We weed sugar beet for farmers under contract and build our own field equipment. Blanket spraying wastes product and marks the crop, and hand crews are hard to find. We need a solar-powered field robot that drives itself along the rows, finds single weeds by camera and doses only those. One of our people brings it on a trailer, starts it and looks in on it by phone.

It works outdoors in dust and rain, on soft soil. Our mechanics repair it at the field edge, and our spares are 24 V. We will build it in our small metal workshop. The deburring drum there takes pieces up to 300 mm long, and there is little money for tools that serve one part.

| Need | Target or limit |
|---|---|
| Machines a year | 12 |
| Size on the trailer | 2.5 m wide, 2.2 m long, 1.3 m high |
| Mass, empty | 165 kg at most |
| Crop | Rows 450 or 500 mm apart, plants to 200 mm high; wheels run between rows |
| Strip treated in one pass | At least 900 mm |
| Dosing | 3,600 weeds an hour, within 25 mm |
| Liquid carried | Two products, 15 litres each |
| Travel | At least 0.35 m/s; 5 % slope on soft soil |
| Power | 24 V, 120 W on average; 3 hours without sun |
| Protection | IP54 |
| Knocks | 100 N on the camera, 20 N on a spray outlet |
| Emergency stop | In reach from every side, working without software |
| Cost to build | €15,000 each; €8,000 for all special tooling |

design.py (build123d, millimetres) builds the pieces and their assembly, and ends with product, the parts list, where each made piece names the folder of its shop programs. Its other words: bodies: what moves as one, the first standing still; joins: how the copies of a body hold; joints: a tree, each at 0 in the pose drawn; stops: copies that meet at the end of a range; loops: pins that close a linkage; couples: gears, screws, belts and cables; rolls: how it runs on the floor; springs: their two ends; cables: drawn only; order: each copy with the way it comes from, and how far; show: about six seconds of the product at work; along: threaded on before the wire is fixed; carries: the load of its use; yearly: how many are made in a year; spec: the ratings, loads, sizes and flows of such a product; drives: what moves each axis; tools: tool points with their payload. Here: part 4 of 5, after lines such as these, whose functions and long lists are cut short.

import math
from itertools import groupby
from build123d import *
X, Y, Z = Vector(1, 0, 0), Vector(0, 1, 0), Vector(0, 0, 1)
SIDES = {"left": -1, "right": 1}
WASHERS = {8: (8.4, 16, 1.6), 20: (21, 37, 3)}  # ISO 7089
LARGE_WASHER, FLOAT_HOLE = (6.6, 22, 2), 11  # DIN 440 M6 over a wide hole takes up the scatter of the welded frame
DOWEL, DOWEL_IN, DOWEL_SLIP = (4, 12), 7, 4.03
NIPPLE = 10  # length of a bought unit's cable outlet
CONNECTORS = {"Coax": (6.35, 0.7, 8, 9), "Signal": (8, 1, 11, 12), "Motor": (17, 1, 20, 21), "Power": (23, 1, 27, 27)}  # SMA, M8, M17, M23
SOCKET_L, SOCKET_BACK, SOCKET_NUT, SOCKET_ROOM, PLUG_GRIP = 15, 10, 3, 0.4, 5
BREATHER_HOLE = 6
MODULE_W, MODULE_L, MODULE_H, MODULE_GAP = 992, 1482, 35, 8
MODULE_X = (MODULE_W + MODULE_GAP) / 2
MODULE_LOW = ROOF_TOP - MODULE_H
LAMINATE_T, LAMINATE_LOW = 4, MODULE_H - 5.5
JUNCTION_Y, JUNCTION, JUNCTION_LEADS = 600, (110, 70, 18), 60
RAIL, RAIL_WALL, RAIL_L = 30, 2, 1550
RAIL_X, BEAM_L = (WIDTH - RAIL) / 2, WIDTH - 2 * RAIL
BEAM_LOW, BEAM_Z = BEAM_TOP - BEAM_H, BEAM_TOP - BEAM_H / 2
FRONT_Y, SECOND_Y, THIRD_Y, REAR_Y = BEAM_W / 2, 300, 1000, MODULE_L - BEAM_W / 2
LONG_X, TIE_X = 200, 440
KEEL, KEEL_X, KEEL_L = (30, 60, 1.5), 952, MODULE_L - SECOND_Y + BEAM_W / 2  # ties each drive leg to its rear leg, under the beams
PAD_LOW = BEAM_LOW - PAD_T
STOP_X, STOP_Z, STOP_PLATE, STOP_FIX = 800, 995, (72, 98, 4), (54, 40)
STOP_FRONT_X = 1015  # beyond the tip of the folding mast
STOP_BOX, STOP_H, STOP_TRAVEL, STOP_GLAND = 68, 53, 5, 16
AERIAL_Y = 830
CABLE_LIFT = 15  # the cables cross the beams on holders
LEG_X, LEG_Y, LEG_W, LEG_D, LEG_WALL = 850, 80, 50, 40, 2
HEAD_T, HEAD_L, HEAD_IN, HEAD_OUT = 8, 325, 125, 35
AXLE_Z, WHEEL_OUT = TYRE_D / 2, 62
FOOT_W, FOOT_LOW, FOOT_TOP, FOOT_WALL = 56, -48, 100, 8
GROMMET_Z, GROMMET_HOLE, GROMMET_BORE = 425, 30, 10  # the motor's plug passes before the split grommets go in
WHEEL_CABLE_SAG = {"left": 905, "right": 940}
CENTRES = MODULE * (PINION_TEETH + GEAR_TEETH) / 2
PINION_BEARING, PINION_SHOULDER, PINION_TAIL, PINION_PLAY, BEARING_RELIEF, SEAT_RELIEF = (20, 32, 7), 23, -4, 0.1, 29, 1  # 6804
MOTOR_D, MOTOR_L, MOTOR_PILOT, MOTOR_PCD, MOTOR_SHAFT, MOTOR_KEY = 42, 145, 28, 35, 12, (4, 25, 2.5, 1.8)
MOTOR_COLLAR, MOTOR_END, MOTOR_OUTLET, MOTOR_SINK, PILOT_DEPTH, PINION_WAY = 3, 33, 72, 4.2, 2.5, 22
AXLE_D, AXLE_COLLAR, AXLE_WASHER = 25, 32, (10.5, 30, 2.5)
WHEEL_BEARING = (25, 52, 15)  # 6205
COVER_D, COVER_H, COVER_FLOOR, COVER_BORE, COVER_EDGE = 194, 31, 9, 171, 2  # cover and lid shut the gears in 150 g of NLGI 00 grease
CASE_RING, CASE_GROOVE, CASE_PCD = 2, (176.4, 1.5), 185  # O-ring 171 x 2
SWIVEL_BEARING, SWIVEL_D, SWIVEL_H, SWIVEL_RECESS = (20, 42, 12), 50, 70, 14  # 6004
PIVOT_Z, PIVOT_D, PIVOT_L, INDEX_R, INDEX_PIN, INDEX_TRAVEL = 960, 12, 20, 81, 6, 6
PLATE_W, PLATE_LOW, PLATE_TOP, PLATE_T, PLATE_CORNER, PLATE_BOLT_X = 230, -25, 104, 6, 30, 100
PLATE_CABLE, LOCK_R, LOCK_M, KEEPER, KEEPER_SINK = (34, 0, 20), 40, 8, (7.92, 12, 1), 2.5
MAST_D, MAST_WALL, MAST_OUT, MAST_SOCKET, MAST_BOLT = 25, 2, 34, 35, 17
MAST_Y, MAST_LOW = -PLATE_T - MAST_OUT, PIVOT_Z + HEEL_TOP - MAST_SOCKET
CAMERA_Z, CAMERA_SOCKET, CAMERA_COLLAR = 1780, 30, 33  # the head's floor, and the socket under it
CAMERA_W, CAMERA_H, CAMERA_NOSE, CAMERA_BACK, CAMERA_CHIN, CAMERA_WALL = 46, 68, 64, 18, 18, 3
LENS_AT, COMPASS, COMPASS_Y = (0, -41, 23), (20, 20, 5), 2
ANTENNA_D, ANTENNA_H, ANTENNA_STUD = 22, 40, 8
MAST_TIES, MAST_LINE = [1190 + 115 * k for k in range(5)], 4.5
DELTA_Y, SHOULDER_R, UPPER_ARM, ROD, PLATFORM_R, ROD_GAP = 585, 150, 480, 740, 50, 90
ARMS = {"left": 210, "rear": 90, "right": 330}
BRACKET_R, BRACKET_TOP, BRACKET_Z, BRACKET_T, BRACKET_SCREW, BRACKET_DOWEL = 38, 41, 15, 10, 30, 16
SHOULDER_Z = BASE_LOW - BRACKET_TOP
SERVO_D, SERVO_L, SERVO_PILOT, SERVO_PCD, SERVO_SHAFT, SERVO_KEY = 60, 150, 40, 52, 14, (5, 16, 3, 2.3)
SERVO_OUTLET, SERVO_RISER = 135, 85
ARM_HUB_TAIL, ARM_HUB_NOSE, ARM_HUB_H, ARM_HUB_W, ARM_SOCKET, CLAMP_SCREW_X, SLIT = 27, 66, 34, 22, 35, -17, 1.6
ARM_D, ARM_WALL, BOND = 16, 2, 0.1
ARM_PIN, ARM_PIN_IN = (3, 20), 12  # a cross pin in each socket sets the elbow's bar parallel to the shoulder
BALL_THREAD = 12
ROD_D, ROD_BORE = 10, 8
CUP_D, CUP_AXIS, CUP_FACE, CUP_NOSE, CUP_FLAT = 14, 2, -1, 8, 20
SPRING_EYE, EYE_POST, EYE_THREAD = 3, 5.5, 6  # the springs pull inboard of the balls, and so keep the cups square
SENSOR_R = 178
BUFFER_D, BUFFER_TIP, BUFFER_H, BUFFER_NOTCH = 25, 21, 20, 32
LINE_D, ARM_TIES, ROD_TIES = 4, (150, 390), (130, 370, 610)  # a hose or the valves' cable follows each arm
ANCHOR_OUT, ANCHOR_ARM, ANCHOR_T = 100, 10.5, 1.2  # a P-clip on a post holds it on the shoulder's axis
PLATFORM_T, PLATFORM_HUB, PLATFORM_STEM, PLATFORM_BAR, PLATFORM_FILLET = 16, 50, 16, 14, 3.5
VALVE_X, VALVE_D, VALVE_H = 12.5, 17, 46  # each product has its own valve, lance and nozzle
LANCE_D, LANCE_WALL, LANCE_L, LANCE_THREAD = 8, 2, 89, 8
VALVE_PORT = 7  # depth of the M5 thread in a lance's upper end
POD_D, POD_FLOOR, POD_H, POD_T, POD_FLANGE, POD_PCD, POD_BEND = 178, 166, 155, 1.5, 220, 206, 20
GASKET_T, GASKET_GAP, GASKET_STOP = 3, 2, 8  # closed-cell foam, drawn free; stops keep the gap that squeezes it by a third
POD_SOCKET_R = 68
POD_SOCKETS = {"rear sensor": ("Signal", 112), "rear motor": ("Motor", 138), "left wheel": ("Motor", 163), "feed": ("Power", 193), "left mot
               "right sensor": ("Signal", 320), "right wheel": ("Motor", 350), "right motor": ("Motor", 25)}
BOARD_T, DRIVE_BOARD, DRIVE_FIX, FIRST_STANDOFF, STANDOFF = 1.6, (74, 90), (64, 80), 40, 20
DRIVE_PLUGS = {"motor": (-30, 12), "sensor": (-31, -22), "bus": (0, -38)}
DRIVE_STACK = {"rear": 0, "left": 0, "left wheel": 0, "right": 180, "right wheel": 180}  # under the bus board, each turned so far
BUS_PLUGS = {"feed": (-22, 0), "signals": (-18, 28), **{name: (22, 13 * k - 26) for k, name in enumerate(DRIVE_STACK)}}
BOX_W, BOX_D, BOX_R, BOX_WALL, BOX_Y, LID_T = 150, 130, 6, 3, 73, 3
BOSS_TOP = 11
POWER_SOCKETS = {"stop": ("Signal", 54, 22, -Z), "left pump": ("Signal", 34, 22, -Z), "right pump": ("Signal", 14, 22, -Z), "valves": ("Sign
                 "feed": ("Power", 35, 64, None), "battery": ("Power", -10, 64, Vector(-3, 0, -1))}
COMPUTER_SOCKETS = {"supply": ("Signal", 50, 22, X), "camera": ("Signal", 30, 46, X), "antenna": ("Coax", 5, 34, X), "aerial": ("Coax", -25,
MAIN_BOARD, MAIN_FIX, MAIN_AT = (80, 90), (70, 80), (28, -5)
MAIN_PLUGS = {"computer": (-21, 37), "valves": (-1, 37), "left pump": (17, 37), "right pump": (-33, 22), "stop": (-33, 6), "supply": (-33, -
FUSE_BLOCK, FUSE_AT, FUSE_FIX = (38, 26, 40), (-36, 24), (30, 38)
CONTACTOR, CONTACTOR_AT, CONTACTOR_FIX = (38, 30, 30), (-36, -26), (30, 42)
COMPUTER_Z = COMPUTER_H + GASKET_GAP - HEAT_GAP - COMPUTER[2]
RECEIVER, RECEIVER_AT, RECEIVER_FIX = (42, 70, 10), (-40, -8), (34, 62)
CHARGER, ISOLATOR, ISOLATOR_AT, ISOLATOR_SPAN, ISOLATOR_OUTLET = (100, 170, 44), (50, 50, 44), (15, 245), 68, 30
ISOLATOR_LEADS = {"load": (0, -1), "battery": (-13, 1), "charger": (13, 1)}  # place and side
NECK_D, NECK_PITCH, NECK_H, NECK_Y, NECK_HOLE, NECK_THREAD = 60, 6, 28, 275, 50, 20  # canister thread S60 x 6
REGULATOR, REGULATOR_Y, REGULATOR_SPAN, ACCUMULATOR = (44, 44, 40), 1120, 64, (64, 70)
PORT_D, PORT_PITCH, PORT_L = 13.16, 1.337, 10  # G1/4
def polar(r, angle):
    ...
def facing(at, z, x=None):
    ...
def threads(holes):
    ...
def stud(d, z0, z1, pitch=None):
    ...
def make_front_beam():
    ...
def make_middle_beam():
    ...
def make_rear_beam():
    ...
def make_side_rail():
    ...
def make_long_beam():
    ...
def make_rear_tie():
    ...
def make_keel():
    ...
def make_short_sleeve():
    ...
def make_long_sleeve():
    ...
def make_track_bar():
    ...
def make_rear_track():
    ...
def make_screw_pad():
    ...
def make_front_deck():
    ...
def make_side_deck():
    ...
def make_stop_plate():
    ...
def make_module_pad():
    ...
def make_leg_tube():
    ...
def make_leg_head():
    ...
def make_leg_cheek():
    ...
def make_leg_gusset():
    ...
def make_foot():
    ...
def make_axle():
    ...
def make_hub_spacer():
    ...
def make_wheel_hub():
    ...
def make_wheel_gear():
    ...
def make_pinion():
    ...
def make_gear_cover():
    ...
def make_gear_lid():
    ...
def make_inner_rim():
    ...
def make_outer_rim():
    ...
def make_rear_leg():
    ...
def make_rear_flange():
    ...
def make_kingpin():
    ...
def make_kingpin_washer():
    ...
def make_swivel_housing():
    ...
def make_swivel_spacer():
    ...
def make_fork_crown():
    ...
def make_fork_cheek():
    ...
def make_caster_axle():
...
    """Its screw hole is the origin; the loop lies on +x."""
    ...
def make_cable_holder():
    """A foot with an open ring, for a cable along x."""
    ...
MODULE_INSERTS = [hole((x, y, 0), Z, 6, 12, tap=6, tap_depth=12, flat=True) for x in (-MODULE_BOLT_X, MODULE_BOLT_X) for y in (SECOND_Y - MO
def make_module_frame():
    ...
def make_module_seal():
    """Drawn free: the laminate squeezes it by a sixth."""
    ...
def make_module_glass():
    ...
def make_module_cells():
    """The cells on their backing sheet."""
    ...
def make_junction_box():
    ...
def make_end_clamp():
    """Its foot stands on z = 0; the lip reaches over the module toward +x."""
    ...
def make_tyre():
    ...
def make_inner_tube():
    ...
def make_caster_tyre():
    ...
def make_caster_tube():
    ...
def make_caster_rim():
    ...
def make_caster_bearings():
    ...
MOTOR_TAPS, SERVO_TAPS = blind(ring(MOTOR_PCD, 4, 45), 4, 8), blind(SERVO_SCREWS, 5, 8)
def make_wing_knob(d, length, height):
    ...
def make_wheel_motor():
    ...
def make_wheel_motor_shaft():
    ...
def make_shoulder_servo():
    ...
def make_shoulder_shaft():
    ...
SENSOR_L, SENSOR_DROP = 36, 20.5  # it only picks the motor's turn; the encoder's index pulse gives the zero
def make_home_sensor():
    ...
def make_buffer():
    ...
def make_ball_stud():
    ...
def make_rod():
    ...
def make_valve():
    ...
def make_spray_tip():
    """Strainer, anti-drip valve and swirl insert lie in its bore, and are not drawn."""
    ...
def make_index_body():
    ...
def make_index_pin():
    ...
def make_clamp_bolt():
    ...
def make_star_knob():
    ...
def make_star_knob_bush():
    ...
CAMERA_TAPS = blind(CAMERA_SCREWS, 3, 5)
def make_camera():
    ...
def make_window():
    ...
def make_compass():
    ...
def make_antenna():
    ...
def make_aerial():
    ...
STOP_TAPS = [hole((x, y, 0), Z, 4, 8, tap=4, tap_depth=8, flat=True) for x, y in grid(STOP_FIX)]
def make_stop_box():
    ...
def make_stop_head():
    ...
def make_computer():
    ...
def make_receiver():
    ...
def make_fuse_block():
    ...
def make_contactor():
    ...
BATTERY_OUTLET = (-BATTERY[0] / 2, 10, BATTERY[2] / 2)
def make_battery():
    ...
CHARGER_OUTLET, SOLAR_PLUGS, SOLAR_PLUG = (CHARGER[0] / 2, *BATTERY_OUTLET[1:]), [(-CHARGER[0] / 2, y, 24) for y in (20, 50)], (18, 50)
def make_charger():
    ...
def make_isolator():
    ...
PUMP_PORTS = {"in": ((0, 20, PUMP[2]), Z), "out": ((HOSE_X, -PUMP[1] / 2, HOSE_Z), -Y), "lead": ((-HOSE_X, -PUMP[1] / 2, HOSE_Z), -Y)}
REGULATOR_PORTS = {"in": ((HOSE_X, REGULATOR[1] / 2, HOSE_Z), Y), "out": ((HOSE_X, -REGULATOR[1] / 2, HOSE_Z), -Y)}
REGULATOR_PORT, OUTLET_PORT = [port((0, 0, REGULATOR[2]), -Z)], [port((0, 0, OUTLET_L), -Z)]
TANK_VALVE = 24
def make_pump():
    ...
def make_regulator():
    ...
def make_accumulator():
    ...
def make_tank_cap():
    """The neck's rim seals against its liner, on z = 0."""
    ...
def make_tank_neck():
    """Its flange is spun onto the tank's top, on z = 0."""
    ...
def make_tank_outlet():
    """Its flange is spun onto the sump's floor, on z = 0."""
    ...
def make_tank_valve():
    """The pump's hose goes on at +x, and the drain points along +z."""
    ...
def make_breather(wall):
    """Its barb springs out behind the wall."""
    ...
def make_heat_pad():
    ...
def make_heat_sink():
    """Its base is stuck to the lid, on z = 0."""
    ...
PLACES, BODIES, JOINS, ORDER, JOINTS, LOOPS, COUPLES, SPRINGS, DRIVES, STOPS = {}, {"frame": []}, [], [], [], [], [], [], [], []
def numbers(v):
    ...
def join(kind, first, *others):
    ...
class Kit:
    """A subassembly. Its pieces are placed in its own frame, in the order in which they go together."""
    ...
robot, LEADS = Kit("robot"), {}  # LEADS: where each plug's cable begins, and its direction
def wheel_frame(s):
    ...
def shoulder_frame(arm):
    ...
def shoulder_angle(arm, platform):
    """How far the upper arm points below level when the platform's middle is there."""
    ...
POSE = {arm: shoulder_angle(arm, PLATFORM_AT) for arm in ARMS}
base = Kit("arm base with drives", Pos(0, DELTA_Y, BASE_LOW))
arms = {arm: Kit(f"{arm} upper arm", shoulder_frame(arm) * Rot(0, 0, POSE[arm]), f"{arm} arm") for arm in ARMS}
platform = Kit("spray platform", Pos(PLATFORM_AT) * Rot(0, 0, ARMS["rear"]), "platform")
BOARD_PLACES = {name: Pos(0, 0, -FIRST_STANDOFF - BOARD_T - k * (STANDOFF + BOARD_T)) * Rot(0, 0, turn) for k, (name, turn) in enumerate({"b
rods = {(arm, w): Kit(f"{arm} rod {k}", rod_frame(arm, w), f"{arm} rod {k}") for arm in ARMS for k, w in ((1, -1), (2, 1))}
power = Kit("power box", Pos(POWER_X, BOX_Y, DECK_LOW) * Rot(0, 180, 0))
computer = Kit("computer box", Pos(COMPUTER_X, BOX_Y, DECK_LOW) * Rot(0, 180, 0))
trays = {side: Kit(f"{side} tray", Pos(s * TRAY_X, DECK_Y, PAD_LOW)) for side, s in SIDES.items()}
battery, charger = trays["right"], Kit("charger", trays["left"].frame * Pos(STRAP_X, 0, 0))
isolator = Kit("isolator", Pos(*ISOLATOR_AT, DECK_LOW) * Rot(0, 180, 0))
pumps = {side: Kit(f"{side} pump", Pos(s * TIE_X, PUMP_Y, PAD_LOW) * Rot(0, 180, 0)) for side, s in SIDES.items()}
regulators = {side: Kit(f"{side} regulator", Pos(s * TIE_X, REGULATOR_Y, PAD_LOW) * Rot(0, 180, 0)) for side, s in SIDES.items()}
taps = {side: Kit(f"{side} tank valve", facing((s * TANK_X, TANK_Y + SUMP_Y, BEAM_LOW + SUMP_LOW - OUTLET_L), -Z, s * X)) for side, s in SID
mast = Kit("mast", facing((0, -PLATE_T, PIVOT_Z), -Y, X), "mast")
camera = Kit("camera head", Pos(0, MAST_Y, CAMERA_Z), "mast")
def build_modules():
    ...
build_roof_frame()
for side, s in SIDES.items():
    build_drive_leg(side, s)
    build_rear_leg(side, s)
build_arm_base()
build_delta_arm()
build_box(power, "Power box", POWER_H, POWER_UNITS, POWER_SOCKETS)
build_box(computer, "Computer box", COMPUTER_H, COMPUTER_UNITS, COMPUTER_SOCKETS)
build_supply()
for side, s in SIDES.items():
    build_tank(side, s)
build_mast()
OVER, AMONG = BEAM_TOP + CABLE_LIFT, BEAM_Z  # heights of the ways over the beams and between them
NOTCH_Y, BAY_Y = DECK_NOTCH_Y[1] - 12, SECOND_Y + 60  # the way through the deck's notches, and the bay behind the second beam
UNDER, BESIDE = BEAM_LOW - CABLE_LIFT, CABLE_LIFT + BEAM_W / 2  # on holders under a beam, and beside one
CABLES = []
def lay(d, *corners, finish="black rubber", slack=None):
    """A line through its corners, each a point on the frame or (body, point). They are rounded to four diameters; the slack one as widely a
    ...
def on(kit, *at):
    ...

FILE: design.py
def from_plug(unit, name, run=0):
    """Out of a plug, and so far straight on."""
    at, along = LEADS[unit, name]
    return [at] + [at + along * run] * bool(run)


def risen(way, z=OVER):
    """The way, carried on straight up from its end."""
    return way + [Vector(way[-1].X, way[-1].Y, z)]


def hold(beam, out, along, *points):
    """Holders on that face of a beam, for a cable through these points."""
    join("glue", beam, *robot.drive_in("Cable holder", [facing(Vector(at) - out * CABLE_LIFT, out, along) for at in points]))


def main_plug(name):
    return MAIN_AT[0] + MAIN_PLUGS[name][0], MAIN_AT[1] + MAIN_PLUGS[name][1], BOSS_TOP + BOARD_T


def in_box(kit, d, socket, end, over):
    """A socket's own lead, which comes down on its plug or terminal from that height."""
    kind, x, z, way = socket
    back = BOX_D / 2 - BOX_WALL - SOCKET_BACK
    lay(d, kit.point(x, back, z), kit.point(x, back - 4 * d, z), kit.point(end[0], end[1], over), kit.point(*end))


def board_plug(board, at):
    return (base.frame * BOARD_PLACES[board] * Pos(*at, BOARD_T + 3)).position


def in_pod(d, socket, board, plug):
    """A socket's own lead, down beside the boards to a plug at a drive board's edge."""
    top, end = base.point(*polar(POD_SOCKET_R, POD_SOCKETS[socket][1]), -SOCKET_BACK), board_plug(board, DRIVE_PLUGS[plug])
    side = math.copysign(DRIVE_BOARD[0] / 2 + 22, end.X)
    lay(d, top, top - Z * 16, (side, end.Y, end.Z + 22), (side, end.Y, end.Z), end)


def down_the_arm(arm):
    """In along the shoulder's axis, where the line only twists, along the upper arm, and round the elbow down a rod."""
    upper, rod = arms[arm], rods[arm, -1]
    beside, along = -(ARM_D + LINE_D) / 2 - 0.2, CUP_AXIS + (ROD_D + LINE_D) / 2 + 0.2
    clip = lambda z: (shoulder_frame(arm) * Pos(0, FIRST_STANDOFF + ANCHOR_T + LINE_D / 2 - BRACKET_TOP, z - ANCHOR_OUT)).position
    loop = [on(upper, UPPER_ARM - 40, 0, -0.75 * ROD_GAP), on(rod, 45, 0, 25)]
    if arm == "rear":  # this elbow rises between the tanks, so its loop lies over it, not beside it
        loop = [on(upper, UPPER_ARM - 25, -25, -25), on(upper, UPPER_ARM + 40, -20, -35), on(rod, along, -35, 20)]
    return [clip(-60), clip(15), on(upper, 0, 0, -25), on(upper, ARM_HUB_NOSE, 0, -25), on(upper, ARM_TIES[0] - 30, 0, beside), on(upper, ARM_TIES[-1] + 20, 0, beside),
            *loop, on(rod, along, 0, ROD_TIES[0] - 30), on(rod, along, 0, ROD_TIES[-1] + 35), on(rod, along, 45, ROD - 70)]


def lay_supply():
    leads = [Vector(s * MODULE_X + w * JUNCTION_LEADS / 2, JUNCTION_Y - JUNCTION[1] / 2 - NIPPLE, MODULE_LOW + LAMINATE_LOW - JUNCTION[2] / 2) for s in (-1, 1) for w in (-1, 1)]
    minus, plus = [charger.point(x - SOLAR_PLUG[1], y, z) for x, y, z in SOLAR_PLUGS]
    under_seam = lambda s, y: [(s * 130, y, OVER), (s * 70, y, AMONG), (-s * 70, y, AMONG), (-s * 130, y, OVER)]
    lay(5, leads[0], (leads[0].X, minus.Y, OVER), minus - X * 60, minus)
    lay(5, leads[1], (leads[1].X, BAY_Y + 15, OVER), *under_seam(-1, BAY_Y + 15), (leads[2].X, BAY_Y + 15, OVER), leads[2])
    lay(5, leads[3], (leads[3].X, BAY_Y, OVER), *under_seam(1, BAY_Y), (plus.X - 70, BAY_Y, OVER), (plus.X - 70, plus.Y, OVER - 5), plus - X * 25, plus)
    switch_out, switch_in, switch_sun = [isolator.point(x, s * (ISOLATOR[1] / 2 + NIPPLE), ISOLATOR_OUTLET) for x, s in ISOLATOR_LEADS.values()]
    for (side, s), d, end in zip(SIDES.items(), (9, 12), (switch_sun, switch_in)):
        lay(d, *from_plug("tray", side, 3 * d), (s * 170, end.Y + 50, end.Z - 10), end + Y * 50, end)
    lay(12, LEADS["power box", "battery"][0], (switch_out.X, LEADS["power box", "battery"][0].Y, switch_out.Z), switch_out)
    lay(12, *from_plug("power box", "feed", 60), (-120, BAY_Y - 15, 990), (-120, BAY_Y + 50, AMONG), *from_plug("pod", "feed", 40)[::-1])

    def link(kit, d, a, b, z):
        lay(d, kit.point(*a), kit.point(a[0], a[1], z), kit.point(b[0], b[1], z), kit.point(*b))

    fuse_top, contactor_top = BOSS_TOP + FUSE_BLOCK[2], BOSS_TOP + CONTACTOR[2]
    in_box(power, 6, POWER_SOCKETS["battery"], (*FUSE_AT, fuse_top), 72)
    in_box(power, 6, POWER_SOCKETS["feed"], (*CONTACTOR_AT, contactor_top), 66)
    in_box(power, 2, POWER_SOCKETS["feed"], main_plug("bus"), 45)
    for name in ("stop", "left pump", "right pump", "valves", "computer"):
        in_box(power, 2, POWER_SOCKETS[name], main_plug(name), 32)
    link(power, 5, (FUSE_AT[0] - 12, FUSE_AT[1], fuse_top), (CONTACTOR_AT[0] - 12, CONTACTOR_AT[1], contactor_top), 70)
    link(power, 3, (FUSE_AT[0] + 14, FUSE_AT[1], fuse_top), main_plug("supply"), 62)
    link(power, 2, main_plug("coil"), (CONTACTOR_AT[0] + 13, CONTACTOR_AT[1] - 8, contactor_top), 52)

    receiver_top = BOSS_TOP + RECEIVER[2]
    for name, x, y in (("supply", 42, 20), ("camera", 30, 10), ("aerial", 0, 20)):
        in_box(computer, 2, COMPUTER_SOCKETS[name], (x, y, COMPUTER_Z), 25)
    in_box(computer, 2, COMPUTER_SOCKETS["antenna"], (RECEIVER_AT[0], 10, receiver_top), 34)
    link(computer, 3, (RECEIVER_AT[0], -25, receiver_top), (0, -25, COMPUTER_Z), 33)
    lay(5, *from_plug("power box", "computer", 20), *from_plug("computer box", "supply", 20)[::-1])

    feed = base.point(*polar(POD_SOCKET_R, POD_SOCKETS["feed"][1]), -SOCKET_BACK)
    for d, name in ((5, "feed"), (2, "signals")):
        end = board_plug("bus", BUS_PLUGS[name])
        lay(d, feed, (feed.X, feed.Y, end.Z + 4), end)
    for k, name in enumerate(DRIVE_STACK):
        start, end = board_plug("bus", BUS_PLUGS[name]), board_plug(name, DRIVE_PLUGS["bus"])
        lane = Vector(6 * k - 12, DELTA_Y + math.copysign(DRIVE_BOARD[1] / 2 + 15, end.Y - DELTA_Y))
        lay(4, start, start + Z * 26, lane + Z * (start.Z + 26), lane + Z * end.Z, end)


def lay_drives():
    for arm in ARMS:
        shoulder = Kit(arm, shoulder_frame(arm))
        outlet = shoulder.point(-SERVO_D / 2 - 8, 0, BRACKET_Z + BRACKET_T + SERVO_OUTLET)
        riser = shoulder.point(SERVO_RISER - SHOULDER_R, 0, BRACKET_Z + BRACKET_T + SERVO_OUTLET)
        sensor = base.point(*about_base(arm, SENSOR_R), SENSOR_L - SENSOR_DROP)
        for d, way, plug in ((6, [outlet, riser], "motor"), (3, [sensor], "sensor")):
            lay(d, *risen(way, AMONG + 3), *from_plug("pod", f"{arm} {plug}", 4 * d)[::-1])
            in_pod(d - 1, f"{arm} {plug}", arm, plug)
    for side, s in SIDES.items():
        leg, (end, approach) = Kit(side, wheel_frame(s)), from_plug("pod", f"{side} wheel", 30)
        motor_z, notch_x = -FOOT_WALL - MOTOR_OUTLET, s * 180
        lay(7, leg.point(0, CENTRES + MOTOR_D / 2, motor_z), leg.point(0, GROMMET_Z - AXLE_Z, motor_z), (s * LEG_X, LEG_Y, GROMMET_Z), (s * LEG_X, LEG_Y, OVER - 15), (s * (LEG_X - 135), LEG_Y + 15, OVER - 15),
            (s * 560, 130, WHEEL_CABLE_SAG[side]), (notch_x, NOTCH_Y, 990), (notch_x, NOTCH_Y, OVER), (notch_x, approach.Y - 50, OVER), approach + X * s * 25, end, slack=5)
        in_pod(5, f"{side} wheel", f"{side} wheel", "motor")


def lay_signals():
    stop = lambda s, w: Vector(s * STOP_X + w * (STOP_BOX / 2 + STOP_GLAND), MODULE_L + STOP_PLATE[2] + STOP_GLAND, STOP_Z)
    front_stop = lambda s, w: Vector(s * STOP_FRONT_X + w * (STOP_BOX / 2 + STOP_GLAND), -STOP_PLATE[2] - STOP_GLAND, STOP_Z)
    inner = front_stop(-1, 1) + X * 20
    way = risen(from_plug("power box", "stop"))
    lay(5, *way, (way[-1].X, BAY_Y + 60, OVER), (inner.X, BAY_Y + 60, OVER), (inner.X, FRONT_Y + 130, OVER), (inner.X, FRONT_Y + 70, STOP_Z), inner, front_stop(-1, 1))
    for s in SIDES.values():  # from rear to front, between the module and the side rail
        start, end, x = stop(s, s), front_stop(s, s), s * 1030
        lay(5, start, (x, start.Y, STOP_Z), (x, REAR_Y - 70, STOP_Z), (x, REAR_Y - 130, OVER), (x, FRONT_Y + 130, OVER), (x, FRONT_Y + 70, STOP_Z), end + X * s * 20 + Y * 70, end + X * s * 20, end)
    across = Vector(0, REAR_Y + BESIDE, BEAM_Z + 4)
    behind = lambda s: [stop(s, -s), stop(s, -s) - X * s * 30, (s * (STOP_X - 110), across.Y + 25, STOP_Z), (s * (STOP_X - 130), across.Y + 25, across.Z), across + X * s * (STOP_X - 190)]
    lay(5, *behind(-1), *behind(1)[::-1])
    hold("Rear beam-1", Y, X, *[across + X * x for x in (-550, 0, 550)])

    aerial, way = Vector(9 - RAIL_X, AERIAL_Y, PAD_LOW - 8), from_plug("computer box", "aerial")
    rail_x, beam_y = CABLE_LIFT - BEAM_L / 2, SECOND_Y - BESIDE
    lay(3, aerial, (rail_x, AERIAL_Y, aerial.Z), (rail_x, AERIAL_Y - 40, AMONG), (rail_x, BAY_Y + 10, AMONG), (rail_x, SECOND_Y + 30, UNDER), (rail_x, beam_y, UNDER), (rail_x + 40, beam_y, AMONG),
        (way[0].X, beam_y, AMONG), *risen(way, AMONG)[::-1])
    hold("Side rail-1", X, Y, *[(rail_x, y, AMONG) for y in (760, 580, 400)])
    hold("Middle beam-1", -Y, X, *[(x, beam_y, AMONG) for x in range(-950, 150, 190)])

    beside, lens_back = math.sqrt((MAST_D + MAST_LINE + 0.4) ** 2 / 4 - 9), (LENS * Pos(0, 0, -CAMERA_WALL - 24)).position
    for name, d, w, inside in (("camera", MAST_LINE, 1, [(0, 7, 18), (0, lens_back.Y + 12, lens_back.Z + 12), lens_back]), ("antenna", 3, -1, [(0, -4, 40), (0, 0, CAMERA_H - 16), (0, 0, CAMERA_H - 7)])):
        start, lane = from_plug("computer box", name, 20), Vector(PLATE_CABLE[0], 0, PIVOT_Z + w * 2.4)
        lay(d, *start, lane + Y * (start[0].Y - 10), lane + Y * 40, lane - Y * 85, ("mast", (75, MAST_Y - 45, PIVOT_Z + 90)), ("mast", (beside, MAST_Y + 3 * w, MAST_TIES[0] - 45)),
            ("mast", (beside, MAST_Y + 3 * w, CAMERA_Z - 95)), *[("mast", at) for at in from_plug("head", name, 50)[::-1]])
        kind, y, z = CAMERA_SOCKETS[name]
        lay(2, *[on(camera, *at) for at in [(CAMERA_W / 2 - CAMERA_WALL - SOCKET_BACK, y, z), *inside]])
    socket = (LENS * Pos(-11, -6, -CAMERA_WALL - 24)).position
    lay(2, on(camera, *socket), on(camera, socket.X, socket.Y + 8, socket.Z + 8), on(camera, -8, COMPASS_Y + 2, socket.Z), on(camera, -8, COMPASS_Y + 2, CAMERA_WALL + COMPASS[2]))


def lay_spray():
    valve_top = PLATFORM_T / 2 + VALVE_H
    mouths = lambda kit, ports: [kit.point(*(Vector(at) + along * NIPPLE)) for at, along in ports.values()]
    for k, ((side, s), arm) in enumerate(zip(SIDES.items(), ("left", "rear")), 1):
        (inlet, outlet, lead), (high, low) = mouths(pumps[side], PUMP_PORTS), mouths(regulators[side], REGULATOR_PORTS)
        tap = taps[side].point(TANK_VALVE / 2 + NIPPLE, 0, TANK_VALVE / 2)
        lay(8, tap, tap + X * s * 60, (inlet.X, inlet.Y, tap.Z), inlet, finish="black plastic")
        lay(8, outlet, high, finish="black plastic")
        held = [Vector(s * TIE_X, THIRD_Y, UNDER), Vector(s * LONG_X, THIRD_Y - 150, UNDER)]
        lay(LINE_D, low, low - Y * 20, held[0] + Y * 30, held[0] - Y * 100, held[1] + Y * 50, held[1] - Y * 40, *down_the_arm(arm),
            on(platform, s * VALVE_X, 0, valve_top + 75), on(platform, s * VALVE_X, 0, valve_top), finish="black plastic")
        hold("Middle beam-2", -Z, Y, held[0])
        hold(f"Long beam-{k}", -Z, Y, held[1])
        way, lane = from_plug("power box", f"{side} pump"), s * (TIE_X + 45)
        across = [(way[0].X, NOTCH_Y, AMONG), (130, NOTCH_Y, AMONG), (215, NOTCH_Y + 15, OVER), (215, BAY_Y + 60, OVER)] if s > 0 else [(way[0].X, BAY_Y + 80, OVER)]
        lay(5, *risen(way, AMONG if s > 0 else OVER), *across, (lane, THIRD_Y - 300, OVER), (lane, THIRD_Y + 70, OVER), (lane, REGULATOR_Y + 40, lead.Z + 12), lead - Y * 40, lead)
    coil = lambda s, out: on(platform, s * VALVE_X, -VALVE_D / 2 - 2 - out, valve_top - 20)
    way = risen(from_plug("power box", "valves"))
    lay(LINE_D, *way, (way[0].X, SECOND_Y + 40, OVER), (way[0].X + 25, SECOND_Y + 42, AMONG), (30, SECOND_Y + 42, AMONG), (35, SECOND_Y + 45, SHOULDER_Z), *down_the_arm("right"), coil(-1, 40), coil(-1, 0))
    lay(3, coil(-1, 0), coil(-1, 16), coil(1, 16), coil(1, 0))


def hold_cables():
    """A holder wherever a cable runs level over a middle beam."""
    runs = [(Vector(a[1]), Vector(b[1])) for cable in CABLES for a, b in zip(cable["through"], cable["through"][1:]) if a[1][2] == b[1][2] == OVER]
    for beam, y in (("Middle beam-1", SECOND_Y), ("Middle beam-2", THIRD_Y)):
        places = [facing(a + (b - a) * ((y - a.Y) / (b.Y - a.Y)) - Z * CABLE_LIFT, Z, b - a) for a, b in runs if (a.Y - y) * (b.Y - y) < 0]
        join("glue", beam, *robot.drive_in("Cable holder", places))


lay_supply()
lay_drives()
lay_signals()
lay_spray()
hold_cables()
build_modules()
ORDER.extend(robot.steps)


# ---------------------------------------------------------------- The pieces

STEEL, ALUMINIUM, SHEET_ALUMINIUM, STAINLESS, EPDM = "mild steel S235", "aluminium 6061-T6", "aluminium 5052-H32", "stainless steel 304", "rubber EPDM"
BLACK, ANODISED, GREEN, GREY = "black paint", "black anodised", "#2f8f3c paint", "#b9bcc0 plastic"


def made(material, finish, *names, **more):
    return {name: {"folder": name.lower().replace(" ", "_"), "material": material, "finish": finish, **more} for name in names}


def unit(name, material, finish, grams, **more):
    return {"bought": name, "material": material, "finish": finish, "grams": grams, **more}


def power_thread(at, along):
    d, pitch = CONNECTORS["Power"][:2]
    return {"male": True, "d": d, "pitch": pitch, "from": numbers(Vector(at) + along * NIPPLE), "to": at}


def standard(kind, norm):
    return {name: {"bought": f"{norm} {name.split()[-1]}"} for name in PLACES if name.startswith(kind)}


SOLAR_MODULE = "framed solar module 190 W, 27 V, 54 cells, 1482 x 992 x 35, with four M6 rivet nuts"
WHEEL_MOTOR = "brushless planetary gear motor 42 mm, 24 V 100 W, 66:1, 10 Nm, peak 20 Nm, with spring brake and its detented hand release, Hall sensors, encoder and M17 plug lead, IP65"
SHOULDER_SERVO = "brushless servo actuator 60 mm, 24 V 100 W at 3000 rpm, planetary reducer 20:1, 5.7 Nm, with spring brake, encoder with index pulse and M17 plug lead, IP65"
TYRE, CASTER_WHEEL = "pneumatic tyre 4.00-8 with inner tube, 400 x 100, 230 kg", "ribbed air wheel 2.50-4 on two sealed ball bearings, 20 mm axle, 75 kg"
PLUNGER, STOP_STATION = "index plunger M12x1.5, pin 6, travel 6, no rest position", "mushroom emergency stop in a box with two glands, fixed from behind, latching, 2 NC, IP65"
ISOLATOR_SWITCH, STAR_KNOB = "rotary battery isolator switch 48 V 100 A, detented, IP66", "star knob 40, M8 threaded bush, DIN 6336"
BALL_VALVE = "three-way mini ball valve G1/4 with strainer and two 8 mm push-in ports, detented, EPDM seals"
CONTACTS = {"Coax": "SMA, 50 ohm", "Signal": "M8, 4 pins, 30 V 3 A", "Motor": "M17, 3 pins of 14 A and 12 of 2 A", "Power": "M23, 4 pins of 30 A for 2.5 to 4 mm2 and 4 of 9 A"}

PIECES = {
    **made(STEEL, BLACK, "Front beam", "Middle beam", "Rear beam", "Side rail", "Long beam", "Rear tie", "Keel", "Short sleeve", "Long sleeve", "Track bar", "Rear track", "Screw pad", "Front deck", "Stop plate",
           "Leg tube", "Leg head", "Leg cheek", "Leg gusset", "Fork crown", "Fork cheek", "Swivel housing"),
    **made("structural steel S355", BLACK, "Rear flange", "Rear leg", "Kingpin"),
    **made(STEEL, "zinc steel", "Kingpin washer"),
    **made("steel DC01", GREEN, "Inner rim", "Outer rim"),
    **made("steel C45", "zinc steel", "Axle"),
    **made("alloy steel 42CrMo4", "steel", "Wheel gear"),
    **made("case-hardening steel 16MnCr5", "steel", "Pinion"),
    **made("free-cutting steel 11SMnPb30", "zinc steel", "Hub spacer", "Swivel spacer", "Caster axle"),
    **made(ALUMINIUM, ANODISED, "Foot", "Mast plate", "Mast foot", "Mast tube", "Shoulder bracket", "Arm hub", "Elbow head", "Elbow bar"),
    **made(ALUMINIUM, ANODISED, "Arm base", threads=threads(BASE_HOLES)),
    **made(ALUMINIUM, "aluminium", "Wheel hub", "Upper arm"),
    **made(ALUMINIUM, GREEN, "Gear cover", "Gear lid"),
    **made(SHEET_ALUMINIUM, "aluminium", "Heat shield"),
    **made(SHEET_ALUMINIUM, BLACK, "Pod", "Side deck", "Battery strap", "Tank strap"),
    **made(SHEET_ALUMINIUM, "white paint", "Camera hood"),
    **made(SHEET_ALUMINIUM, "#b9bcc0 paint", "Box lid"),
    **made("ASA", GREY, "Power box", "Computer box"),
    **made("ASA", "black plastic", "Camera housing"),
    **made("HDPE", "#e4e2d6 plastic", "Tank"),  # uncoloured, so that the level shows
    **made("PA6", "black plastic", "Rod cup"),
    **made("acetal (POM)", "black plastic", "Mast lining"),
    **made("acetal (POM)", "black plastic", "Platform", threads=threads(PLATFORM_HOLES)),
    **made(STAINLESS, "stainless steel", "Lance", threads=[stud(LANCE_D, 0, LANCE_THREAD), stud(LANCE_D, LANCE_L, LANCE_L - PLATFORM_T), {**stud(5, LANCE_L, LANCE_L - VALVE_PORT), "male": False}]),
    **made(STAINLESS, "stainless steel", "Nozzle", threads=threads(NOZZLE_HOLES)),
    **made(STAINLESS, "stainless steel", "Cross spring"),
    **made(EPDM, "black rubber", "Module pad", "Hood gasket"),
    **made("foam", "black rubber", "Pod gasket", "Box gasket", "Tank liner"),
    **made("FR4", "green", "Drive board", "Bus board", "Main board"),
    **standard("Cap screw", "ISO4762"), **standard("Button screw", "ISO7380"), **standard("Countersunk screw", "ISO10642"),
    **standard("Tapping screw", "TAPPING"), **standard("Nut", "ISO4032"), **standard("Thin nut", "ISO4035"), **standard("Lock nut", "ISO7040"),
    **standard("Washer", "ISO7089"), **standard("Dowel", "ISO2338"),
    **{f"Bearing {number} {ring} ring": {"bought": f"BEARING {number}"} for number in (6205, 6804) for ring in ("inner", "outer")},
    **{f"Bearing 6004 {ring} ring": unit("sealed deep groove ball bearing 6004-2RS, 20 x 42 x 12", "bearing steel 100Cr6", "steel", grams) for ring, grams in (("inner", 20), ("outer", 49))},
    **{f"Standoff M3x{length}": unit(f"brass board spacer M3, {length} long, stud and tapped hole", "brass", "brass", round(0.22 * length, 1),
                                     threads=[stud(3, -0.75, -6), {**stud(3, length, length - 6), "male": False}]) for length in (STANDOFF, FIRST_STANDOFF)},
    **{name: unit("cable tie 3.6 x 140, nylon, 180 N", "pa66", "black plastic", 0.7, flexible=True) for name in ("Mast tie", "Arm tie", "Rod tie")},
    "Line clip": unit("nylon P-clip 4 mm, 10 wide, M3, black", "pa66", "black plastic", 0.7),
    "Cable holder": unit("self-adhesive stand-off cable holder, 15 high, for cables to 8 mm", "pa66", "black plastic", 1.2),
    **{f"{kind} socket": unit(f"rear-mount panel connector {CONTACTS[kind]}, with sealing ring and leads, IP67", "brass", "chrome", round(0.09 * d * d), threads=[stud(d, SOCKET_L, 0, pitch)])
       for kind, (d, pitch, flats, plug) in CONNECTORS.items()},
    **{f"{kind} nut": unit(f"panel nut {d} x {pitch}, {flats} across flats", "brass", "chrome", round(0.0085 * SOCKET_NUT * (0.87 * flats**2 - 0.79 * d * d), 1), threads=[{**stud(d, 0, SOCKET_NUT, pitch), "male": False}])
       for kind, (d, pitch, flats, plug) in CONNECTORS.items()},
    **{f"{kind} {form}": unit(f"{word} cable plug {CONTACTS[kind]}, IP67", "PA6", "black plastic", round(0.09 * plug * plug), threads=[{**stud(d, 0, PLUG_GRIP, pitch), "male": False}])
       for kind, (d, pitch, flats, plug) in CONNECTORS.items() for form, word in (("plug", "straight"), ("elbow", "angled")) if f"{kind} {form}" in PLACES},
    "Case ring": {"bought": f"ORING {COVER_BORE}x{CASE_RING}"},
    "Clinch nut M5": {"bought": "CLINCH M5"},
    "Insert M4": {"bought": "INSERT M4x6"},
    "Axle washer": unit("large or penny washer ISO7093 M10, 30 x 2.5, zinc steel", "steel", "zinc steel", 12),
    "Large washer": unit("large washer DIN 440 M6, 22 x 2, zinc steel", "steel", "zinc steel", 5.4),
    "Disc spring": unit("disc spring DIN 2093 A, 25 x 12.2 x 1.5, 2930 N", "spring steel 51CrV4", "zinc steel", 4.4),
    "Spring eye": unit("spring anchor M3 x 6 with a 2 mm eye, stainless", STAINLESS, "stainless steel", 0.9, threads=[stud(3, 0, -EYE_THREAD)]),
    "Pinion key": unit("parallel key DIN6885 A 4 x 4 x 25, steel C45", "steel C45", "steel", 3),
    "Arm key": unit("parallel key DIN6885 A 5 x 5 x 16, steel C45", "steel C45", "steel", 2.9),
    "Pivot screw": unit("shoulder screw 12 x 20, M10, ISO 7379, 12.9", "steel", "steel", 40, threads=[stud(10, -3, -16)]),
    "Clamp bolt": unit("carriage bolt M8 x 40, DIN 603, class 4.6, zinc plated", "zinc steel", "zinc steel", 19.6, threads=[stud(LOCK_M, -40, -18)]),
    "Keeper": unit("nylon retaining washer for M8, 12 x 1, grips the thread", "pa66", "white plastic", 0.1),
    "Star knob": unit(STAR_KNOB, "pa6, glass-filled", "black plastic", 16.5),
    "Star knob bush": unit(STAR_KNOB, "zinc steel", "zinc steel", 4, threads=[{**stud(LOCK_M, 0, 14), "male": False}]),
    "Index plunger": unit(PLUNGER, "zinc steel", "zinc steel", 16, threads=[stud(12, -1, -20, 1.5)]),
    "Index pin": unit(PLUNGER, "steel pin, blackened, with a pa6 knob", "black plastic", 16),
    "Gasket stop": unit("spacer ring 4.3 x 8 x 2, aluminium", "aluminium", "aluminium", 0.2),
    "Lip seal": unit("rotary shaft seal 95 x 120 x 12, type A, nbr", "rubber NBR", "black rubber", 85),
    "Hub cap": unit("push-in rubber dust cap for a 52 mm hub bore", "rubber NBR", "black rubber", 12),
    **{f"{name} grommet": unit(f"split rubber grommet for a {d} mm hole, bore {GROMMET_BORE}, {wall} mm panel", "rubber", "black rubber", round(d * d * (wall + 5) / 1100, 1))
       for name, d, wall in (("Leg", GROMMET_HOLE, LEG_WALL), ("Head", GROMMET_HOLE, HEAD_T), ("Plate", PLATE_CABLE[2], PLATE_T))},
    "Rail plug": unit("tube end plug or cap, plug for tube 30 x 30 x 1-2.5", "LDPE", "black plastic", 5),
    "Keel plug": unit("ribbed end plug for 60 x 30 hollow section with a wall of 1.5", "LDPE", "black plastic", 10),
    **{name: unit(f"snap-in membrane breather plug, {BREATHER_HOLE} mm hole, {wall} mm wall", "rubber EPDM", "black rubber", 1) for name, wall in (("Breather", POD_T), ("Head breather", CAMERA_WALL))},
    "Heat pad": unit("thermal gap pad 64 x 60 x 2.5, 3 W/mK", "silicone", "#8d8f94 plastic", 27),
    "Heat sink": unit("extruded heat sink 120 x 130 x 23 with eight ribs, and heat-conducting adhesive", "aluminium", ANODISED, 239),
    "Buffer": unit(f"conical rubber buffer {BUFFER_D} x {BUFFER_H}, 55 Shore A, stud M6 x 6", "rubber", "black rubber", 15, threads=[stud(6, 0, 6)]),
    "Tyre": unit(TYRE, "rubber", "black rubber", 1700),
    "Inner tube": unit(TYRE, "rubber", "black rubber", 330),
    "Caster rim": unit(CASTER_WHEEL, "steel", BLACK, 780),
    "Caster bearings": unit(CASTER_WHEEL, "steel", "steel", 242),
    "Caster tyre": unit(CASTER_WHEEL, "rubber", "black rubber", 520),
    "Caster tube": unit(CASTER_WHEEL, "rubber", "black rubber", 130),
    "Wheel motor": unit(WHEEL_MOTOR, "steel", BLACK, 1050, threads=threads(MOTOR_TAPS)),
    "Wheel motor shaft": unit(WHEEL_MOTOR, "steel", "steel", 50),
    "Brake release": unit(WHEEL_MOTOR, "aluminium", BLACK, 12),
    "Shoulder servo": unit(SHOULDER_SERVO, "aluminium", BLACK, 1900, threads=threads(SERVO_TAPS)),
    "Shoulder shaft": unit(SHOULDER_SERVO, "steel", "steel", 80),
    "Home sensor": unit("inductive proximity sensor M8 x 1, 24 V PNP, range 4 mm on all metals", "stainless steel", "stainless steel", 12, threads=[stud(8, SENSOR_L - SENSOR_DROP, -SENSOR_DROP, 1)]),
    "Ball stud": unit("long-neck ball stud, ball 10 at 16 from the shoulder, M6 x 12, stainless", STAINLESS, "stainless steel", 9, threads=[stud(6, 0, -BALL_THREAD)]),
    "Rod": unit("pultruded carbon tube 10 x 8, cut to 658", "carbon fibre", "black plastic", 29),
    "Dosing valve": unit("miniature solenoid dosing valve 2/2, 24 V 2 W, M5 outlet with sealing ring, 4 mm push-in inlet, plug-on lead, FKM seals, 6 bar", STAINLESS, "black plastic", 35, threads=[stud(5, 0, -5)]),
    "Spray tip": unit("full-cone spray tip M5, 30 degrees, 0.15 L/min at 3 bar, with strainer, 0.7 bar anti-drip valve and FKM sealing ring", STAINLESS, "stainless steel", 6, threads=[stud(5, 5, 0)]),
    "Pump": unit("diaphragm pump 24 V 20 W, 1 L/min, with pressure switch 4 to 5 bar and its signal lead", "PP", "black plastic", 380),
    "Regulator": unit("miniature pressure regulator for liquids, set to 3 bar, with push-in ports and a G1/4 port on its inlet, FKM seals", "PP", "black plastic", 90, threads=threads(REGULATOR_PORT)),
    "Accumulator": unit("diaphragm accumulator 0.1 L, precharged to 3.3 bar, 10 bar, G1/4, EPDM diaphragm", STAINLESS, "stainless steel", 260, threads=[stud(PORT_D, 0, -PORT_L, PORT_PITCH)]),
    "Tank cap": unit("canister screw cap S60 x 6 with EPDM liner and a vent valve that lets air in only", "HDPE", "black plastic", 30, threads=[{**stud(NECK_D, -NECK_THREAD, 0, NECK_PITCH), "male": False}]),
    "Tank neck": unit("spin-weld filler neck S60 x 6, 50 mm hole", "HDPE", "white plastic", 40, threads=[stud(NECK_D, NECK_H, 5, NECK_PITCH)]),
    "Tank outlet": unit("spin-weld tank fitting G1/4, 20 mm hole", "HDPE", "white plastic", 10, threads=threads(OUTLET_PORT)),
    "Tank valve": unit(BALL_VALVE, "PP", "black plastic", 30, threads=[stud(PORT_D, 0, -PORT_L, PORT_PITCH)]),
    "Tank valve handle": unit(BALL_VALVE, "PP", "black plastic", 5),
    "Module frame": unit(SOLAR_MODULE, "aluminium", BLACK, 2300, threads=threads(MODULE_INSERTS)),
    "Module seal": unit(SOLAR_MODULE, "silicone", "black rubber", 70),
    "Module glass": unit(SOLAR_MODULE, "glass", "#b4c0f0 paint", 8200),
    "Module cells": unit(SOLAR_MODULE, "silicon", "#2a3570 paint", 1050),
    "Junction box": unit(SOLAR_MODULE, "PC", "black plastic", 150),
    "End clamp": unit("solar module end clamp for 35 mm frames, 25 wide", "aluminium", "aluminium", 18),
    "Battery": unit("LiFePO4 battery 25.6 V 20 Ah, 40 A, 80 A for 10 s, with protection board, thermistor and M23 socket, IP65", "ABS", "black plastic", 4600, threads=[power_thread(BATTERY_OUTLET, -X)]),
    "Charger": unit("MPPT solar charger 100 V in, 24 V 15 A, with MC4 inputs, 20 A output fuse and M23 socket, IP67", "aluminium", BLACK, 900, threads=[power_thread(CHARGER_OUTLET, X)]),
    "Isolator": unit(ISOLATOR_SWITCH, "PA6", "black plastic", 140),
    "Isolator knob": unit(ISOLATOR_SWITCH, "PA6", "black plastic", 15),
    "Fuse block": unit("blade fuse block 32 V, 40 A drives, 3 A controls", "PA6", "black plastic", 45),
    "Contactor": unit("DC contactor 24 V coil 2 W, 60 A, with feed-through terminals", "PA6", "black plastic", 90),
    "Computer": unit("vision computer module 9-36 V 10 W with CAN, WLAN, mobile modem, tilt sensor and heat spreader", "FR4", "green", 130),
    "Receiver": unit("RTK satellite receiver module 5 V 1 W", "FR4", "green", 25),
    "Stop station": unit(STOP_STATION, "ABS", "yellow plastic", 135, threads=threads(STOP_TAPS)),
    "Stop button": unit(STOP_STATION, "PA6", "red plastic", 14),
    "Camera": unit("colour camera 1.3 megapixel with lens, 29 x 29, USB 5 V 2 W", "aluminium", BLACK, 45, threads=threads(CAMERA_TAPS)),
    "Window": unit("coated glass window 20 x 2", "glass", "clear", 1.6),
    "Compass": unit("three-axis compass module 5 V, fed through the camera's second socket", "FR4", "green", 3),
    "Antenna": unit("helical RTK satellite antenna 22 x 40, stud M8 x 1", "ASA", "white plastic", 22, threads=[stud(ANTENNA_STUD, 0, -9, 1)]),
    "Aerial": unit("stub aerial for WLAN and mobile network, stud M6", "ASA", "black plastic", 20, threads=[stud(6, 0, -6)]),
}


def placed(piece, shape):
    return [place * shape for place in PLACES[piece]]


def nozzle_at(x, y, z):
    """The shoulders' settings that bring the platform there."""
    return {f"{arm} shoulder": round(shoulder_angle(arm, (x, y, z)) - POSE[arm], 1) for arm in ARMS}


if __name__ == "__main__":
    assembly = Compound(children=[
        *placed("Side rail", make_side_rail()),  # Side rail
        *placed("Front beam", make_front_beam()),  # Front beam
        *placed("Middle beam", make_middle_beam()),  # Middle beam
        *placed("Rear beam", make_rear_beam()),  # Rear beam
        *placed("Long sleeve", make_long_sleeve()),  # Long sleeve
        *placed("Short sleeve", make_short_sleeve()),  # Short sleeve

        *placed("Long beam", make_long_beam()),  # Long beam
        *placed("Rear tie", make_rear_tie()),  # Rear tie
        *placed("Keel", make_keel()),  # Keel
        *placed("Track bar", make_track_bar()),  # Track bar
        *placed("Rear track", make_rear_track()),  # Rear track
        *placed("Screw pad", make_screw_pad()),  # Screw pad
        *placed("Stop plate", make_stop_plate()),  # Stop plate
        *placed("Front deck", make_front_deck()),  # Front deck
        *placed("Clinch nut M5", make_clinch_nut()),  # Clinch nut M5
        *placed("Rail plug", make_tube_plug(RAIL, RAIL, RAIL_WALL)),  # Rail plug
        *placed("Keel plug", make_tube_plug(*KEEL)),  # Keel plug
        *placed("Leg head", make_leg_head()),  # Leg head
        *placed("Leg tube", make_leg_tube()),  # Leg tube
        *placed("Leg cheek", make_leg_cheek()),  # Leg cheek
        *placed("Leg gusset", make_leg_gusset()),  # Leg gusset
        *placed("Leg grommet", make_grommet(GROMMET_HOLE, LEG_WALL)),  # Leg grommet
        *placed("Head grommet", make_grommet(GROMMET_HOLE, HEAD_T)),  # Head grommet
        *placed("Wheel hub", make_wheel_hub()),  # Wheel hub
        *placed("Bearing 6205 inner ring", make_inner_ring(*WHEEL_BEARING)),  # Bearing 6205 inner ring
        *placed("Bearing 6205 outer ring", make_outer_ring(*WHEEL_BEARING)),  # Bearing 6205 outer ring
        *placed("Hub spacer", make_hub_spacer()),  # Hub spacer
        *placed("Lip seal", make_lip_seal()),  # Lip seal
        *placed("Wheel gear", make_wheel_gear()),  # Wheel gear
        *placed("Cap screw M6x20", make_cap_screw(6, 20)),  # Cap screw M6x20
        *placed("Outer rim", make_outer_rim()),  # Outer rim
        *placed("Tyre", make_tyre()),  # Tyre
        *placed("Inner tube", make_inner_tube()),  # Inner tube
        *placed("Inner rim", make_inner_rim()),  # Inner rim
        *placed("Cap screw M8x16", make_cap_screw(8, 16)),  # Cap screw M8x16
        *placed("Lock nut M8", make_nut(8)),  # Lock nut M8
        *placed("Foot", make_foot()),  # Foot
        *placed("Wheel motor", make_wheel_motor()),  # Wheel motor
        *placed("Wheel motor shaft", make_wheel_motor_shaft()),  # Wheel motor shaft
        *placed("Brake release", make_wing_knob(20, 32, 8)),  # Brake release
        *placed("Pinion key", make_key(*MOTOR_KEY)),  # Pinion key
        *placed("Axle", make_axle()),  # Axle
        *placed("Axle washer", make_washer(*AXLE_WASHER)),  # Axle washer
        *placed("Cap screw M10x20", make_cap_screw(10, 20)),  # Cap screw M10x20
        *placed("Gear cover", make_gear_cover()),  # Gear cover
        *placed("Gear lid", make_gear_lid()),  # Gear lid
        *placed("Case ring", make_case_ring()),  # Case ring
        *placed("Bearing 6804 inner ring", make_inner_ring(*PINION_BEARING)),  # Bearing 6804 inner ring
        *placed("Bearing 6804 outer ring", make_outer_ring(*PINION_BEARING)),  # Bearing 6804 outer ring
        *placed("Button screw M4x16", make_button_screw(4, 16)),  # Button screw M4x16
        *placed("Pinion", make_pinion()),  # Pinion
        *placed("Cap screw M4x10", make_cap_screw(4, 10)),  # Cap screw M4x10
        *placed("Hub cap", make_hub_cap()),  # Hub cap
        *placed("Cap screw M8x20", make_cap_screw(8, 20)),  # Cap screw M8x20
        *placed("Button screw M8x16", make_button_screw(8, 16)),  # Button screw M8x16
        *placed("Rear flange", make_rear_flange()),  # Rear flange
        *placed("Rear leg", make_rear_leg()),  # Rear leg
        *placed("Kingpin", make_kingpin()),  # Kingpin
        *placed("Fork crown", make_fork_crown()),  # Fork crown
        *placed("Fork cheek", make_fork_cheek()),  # Fork cheek
        *placed("Swivel housing", make_swivel_housing()),  # Swivel housing
        *placed("Bearing 6004 inner ring", make_inner_ring(*SWIVEL_BEARING)),  # Bearing 6004 inner ring
        *placed("Bearing 6004 outer ring", make_outer_ring(*SWIVEL_BEARING)),  # Bearing 6004 outer ring
        *placed("Swivel spacer", make_swivel_spacer()),  # Swivel spacer
        *placed("Caster rim", make_caster_rim()),  # Caster rim
        *placed("Caster tyre", make_caster_tyre()),  # Caster tyre
        *placed("Caster tube", make_caster_tube()),  # Caster tube
        *placed("Caster bearings", make_caster_bearings()),  # Caster bearings
        *placed("Caster axle", make_caster_axle()),  # Caster axle
        *placed("Washer M20", make_washer(*WASHERS[20])),  # Washer M20
        *placed("Kingpin washer", make_kingpin_washer()),  # Kingpin washer
        *placed("Arm base", make_arm_base()),  # Arm base
        *placed("Shoulder bracket", make_shoulder_bracket()),  # Shoulder bracket
        *placed("Dowel 4x12", make_dowel(*DOWEL)),  # Dowel 4x12
        *placed("Shoulder servo", make_shoulder_servo()),  # Shoulder servo
        *placed("Shoulder shaft", make_shoulder_shaft()),  # Shoulder shaft
        *placed("Button screw M5x16", make_button_screw(5, 16)),  # Button screw M5x16
        *placed("Arm key", make_key(*SERVO_KEY)),  # Arm key
        *placed("Cap screw M5x16", make_cap_screw(5, 16)),  # Cap screw M5x16
        *placed("Home sensor", make_home_sensor()),  # Home sensor
        *placed("Thin nut M8x1", make_nut(8, lock=False, height=4)),  # Thin nut M8x1
        *placed("Buffer", make_buffer()),  # Buffer
        *placed("Coax socket", make_socket("Coax")),  # Coax socket
        *placed("Coax nut", make_socket_nut("Coax")),  # Coax nut
        *placed("Coax elbow", make_plug("Coax")),  # Coax elbow
        *placed("Signal socket", make_socket("Signal")),  # Signal socket
        *placed("Signal nut", make_socket_nut("Signal")),  # Signal nut
        *placed("Signal elbow", make_plug("Signal")),  # Signal elbow
        *placed("Motor socket", make_socket("Motor")),  # Motor socket
        *placed("Motor nut", make_socket_nut("Motor")),  # Motor nut
        *placed("Motor elbow", make_plug("Motor")),  # Motor elbow
        *placed("Power socket", make_socket("Power")),  # Power socket
        *placed("Power nut", make_socket_nut("Power")),  # Power nut
        *placed("Power elbow", make_plug("Power")),  # Power elbow
        *placed("Power plug", make_plug("Power", straight=True)),  # Power plug
        *placed("Standoff M3x40", make_standoff(40)),  # Standoff M3x40
        *placed("Bus board", make_bus_board()),  # Bus board
        *placed("Drive board", make_drive_board()),  # Drive board
        *placed("Standoff M3x20", make_standoff(20)),  # Standoff M3x20
        *placed("Cap screw M3x6", make_cap_screw(3, 6)),  # Cap screw M3x6
        *placed("Line clip", make_line_clip()),  # Line clip
        *placed("Pod gasket", make_pod_gasket()),  # Pod gasket
        *placed("Gasket stop", make_washer(4.3, GASKET_STOP, GASKET_GAP)),  # Gasket stop
        *placed("Pod", make_pod()),  # Pod
        *placed("Button screw M4x10", make_button_screw(4, 10)),  # Button screw M4x10
        *placed("Breather", make_breather(POD_T)),  # Breather
        *placed("Large washer", make_washer(*LARGE_WASHER)),  # Large washer
        *placed("Cap screw M6x14", make_cap_screw(6, 14)),  # Cap screw M6x14
        *placed("Cap screw M6x12", make_cap_screw(6, 12)),  # Cap screw M6x12
        *placed("Arm hub", make_arm_hub()),  # Arm hub
        *placed("Upper arm", make_upper_arm()),  # Upper arm
        *placed("Elbow head", make_elbow_head()),  # Elbow head
        *placed("Dowel 3x20", make_dowel(*ARM_PIN)),  # Dowel 3x20
        *placed("Elbow bar", make_elbow_bar()),  # Elbow bar
        *placed("Ball stud", make_ball_stud()),  # Ball stud
        *placed("Cap screw M5x30", make_cap_screw(5, 30)),  # Cap screw M5x30
        *placed("Arm tie", make_tie(ARM_D, LINE_D)),  # Arm tie
        *placed("Platform", make_platform()),  # Platform
        *placed("Lance", make_lance()),  # Lance
        *placed("Dosing valve", make_valve()),  # Dosing valve
        *placed("Nozzle", make_nozzle()),  # Nozzle
        *placed("Spray tip", make_spray_tip()),  # Spray tip
        *placed("Rod", make_rod()),  # Rod
        *placed("Rod cup", make_rod_cup()),  # Rod cup
        *placed("Spring eye", make_spring_eye()),  # Spring eye
        *placed("Rod tie", make_tie(ROD_D, LINE_D)),  # Rod tie
        *placed("Cross spring", make_cross_spring()),  # Cross spring
        *placed("Power box", make_power_box()),  # Power box
        *placed("Insert M4", make_insert()),  # Insert M4
        *placed("Main board", make_main_board()),  # Main board
        *placed("Tapping screw 2.9x9.5", make_tapping_screw(9.5)),  # Tapping screw 2.9x9.5
        *placed("Fuse block", make_fuse_block()),  # Fuse block
        *placed("Contactor", make_contactor()),  # Contactor
        *placed("Box gasket", make_box_gasket()),  # Box gasket
        *placed("Box lid", make_box_lid()),  # Box lid
        *placed("Cap screw M5x10", make_cap_screw(5, 10)),  # Cap screw M5x10
        *placed("Computer box", make_computer_box()),  # Computer box
        *placed("Computer", make_computer()),  # Computer
        *placed("Heat pad", make_heat_pad()),  # Heat pad
        *placed("Heat sink", make_heat_sink()),  # Heat sink
        *placed("Receiver", make_receiver()),  # Receiver
        *placed("Side deck", make_side_deck()),  # Side deck
        *placed("Battery", make_battery()),  # Battery
        *placed("Battery strap", make_battery_strap()),  # Battery strap
        *placed("Heat shield", make_heat_shield()),  # Heat shield
        *placed("Button screw M5x8", make_button_screw(5, 8)),  # Button screw M5x8
        *placed("Charger", make_charger()),  # Charger
        *placed("Button screw M6x12", make_button_screw(6, 12)),  # Button screw M6x12
        *placed("Isolator", make_isolator()),  # Isolator
        *placed("Isolator knob", make_wing_knob(34, 42, 17)),  # Isolator knob
        *placed("Aerial", make_aerial()),  # Aerial
        *placed("Stop station", make_stop_box()),  # Stop station
        *placed("Stop button", make_stop_head()),  # Stop button
        *placed("Tank", make_tank()),  # Tank
        *placed("Tank neck", make_tank_neck()),  # Tank neck
        *placed("Tank outlet", make_tank_outlet()),  # Tank outlet
        *placed("Tank cap", make_tank_cap()),  # Tank cap
        *placed("Tank strap", make_tank_strap()),  # Tank strap
        *placed("Tank liner", make_tank_liner()),  # Tank liner
        *placed("Tank valve", make_tank_valve()),  # Tank valve
        *placed("Tank valve handle", make_wing_knob(14, 26, 10)),  # Tank valve handle
        *placed("Button screw M6x8", make_button_screw(6, 8)),  # Button screw M6x8
        *placed("Pump", make_pump()),  # Pump
        *placed("Regulator", make_regulator()),  # Regulator
        *placed("Accumulator", make_accumulator()),  # Accumulator
        *placed("Camera housing", make_camera_housing()),  # Camera housing
        *placed("Head breather", make_breather(CAMERA_WALL)),  # Head breather
        *placed("Compass", make_compass()),  # Compass
        *placed("Window", make_window()),  # Window
        *placed("Camera", make_camera()),  # Camera
        *placed("Button screw M3x6", make_button_screw(3, 6)),  # Button screw M3x6
        *placed("Hood gasket", make_hood_gasket()),  # Hood gasket
        *placed("Camera hood", make_camera_hood()),  # Camera hood
        *placed("Antenna", make_antenna()),  # Antenna
        *placed("Mast foot", make_mast_foot()),  # Mast foot
        *placed("Index plunger", make_index_body()),  # Index plunger
        *placed("Index pin", make_index_pin()),  # Index pin
        *placed("Mast tube", make_mast_tube()),  # Mast tube
        *placed("Cap screw M5x40", make_cap_screw(5, 40)),  # Cap screw M5x40
        *placed("Lock nut M5", make_nut(5)),  # Lock nut M5
        *placed("Mast tie", make_tie(MAST_D, MAST_LINE)),  # Mast tie
        *placed("Mast plate", make_mast_plate()),  # Mast plate
        *placed("Plate grommet", make_grommet(PLATE_CABLE[2], PLATE_T)),  # Plate grommet
        *placed("Mast lining", make_mast_lining()),  # Mast lining
        *placed("Disc spring", make_disc_spring()),  # Disc spring
        *placed("Pivot screw", make_pivot_screw()),  # Pivot screw
        *placed("Nut M10", make_nut(10, lock=False)),  # Nut M10
        *placed("Clamp bolt", make_clamp_bolt()),  # Clamp bolt
        *placed("Keeper", make_washer(*KEEPER)),  # Keeper
        *placed("Washer M8", make_washer(*WASHERS[8])),  # Washer M8
        *placed("Star knob", make_star_knob()),  # Star knob
        *placed("Star knob bush", make_star_knob_bush()),  # Star knob bush
        *placed("Countersunk screw M6x65", make_countersunk_screw(6, 65)),  # Countersunk screw M6x65
        *placed("Lock nut M6", make_nut(6)),  # Lock nut M6
        *placed("Cable holder", make_cable_holder()),  # Cable holder
        *placed("Module pad", make_module_pad()),  # Module pad
        *placed("Module frame", make_module_frame()),  # Module frame
        *placed("Module seal", make_module_seal()),  # Module seal
        *placed("Module glass", make_module_glass()),  # Module glass
        *placed("Module cells", make_module_cells()),  # Module cells
        *placed("Junction box", make_junction_box()),  # Junction box
        *placed("Cap screw M6x45", make_cap_screw(6, 45)),  # Cap screw M6x45
        *placed("End clamp", make_end_clamp()),  # End clamp
        *placed("Cap screw M6x35", make_cap_screw(6, 35)),  # Cap screw M6x35
    ])
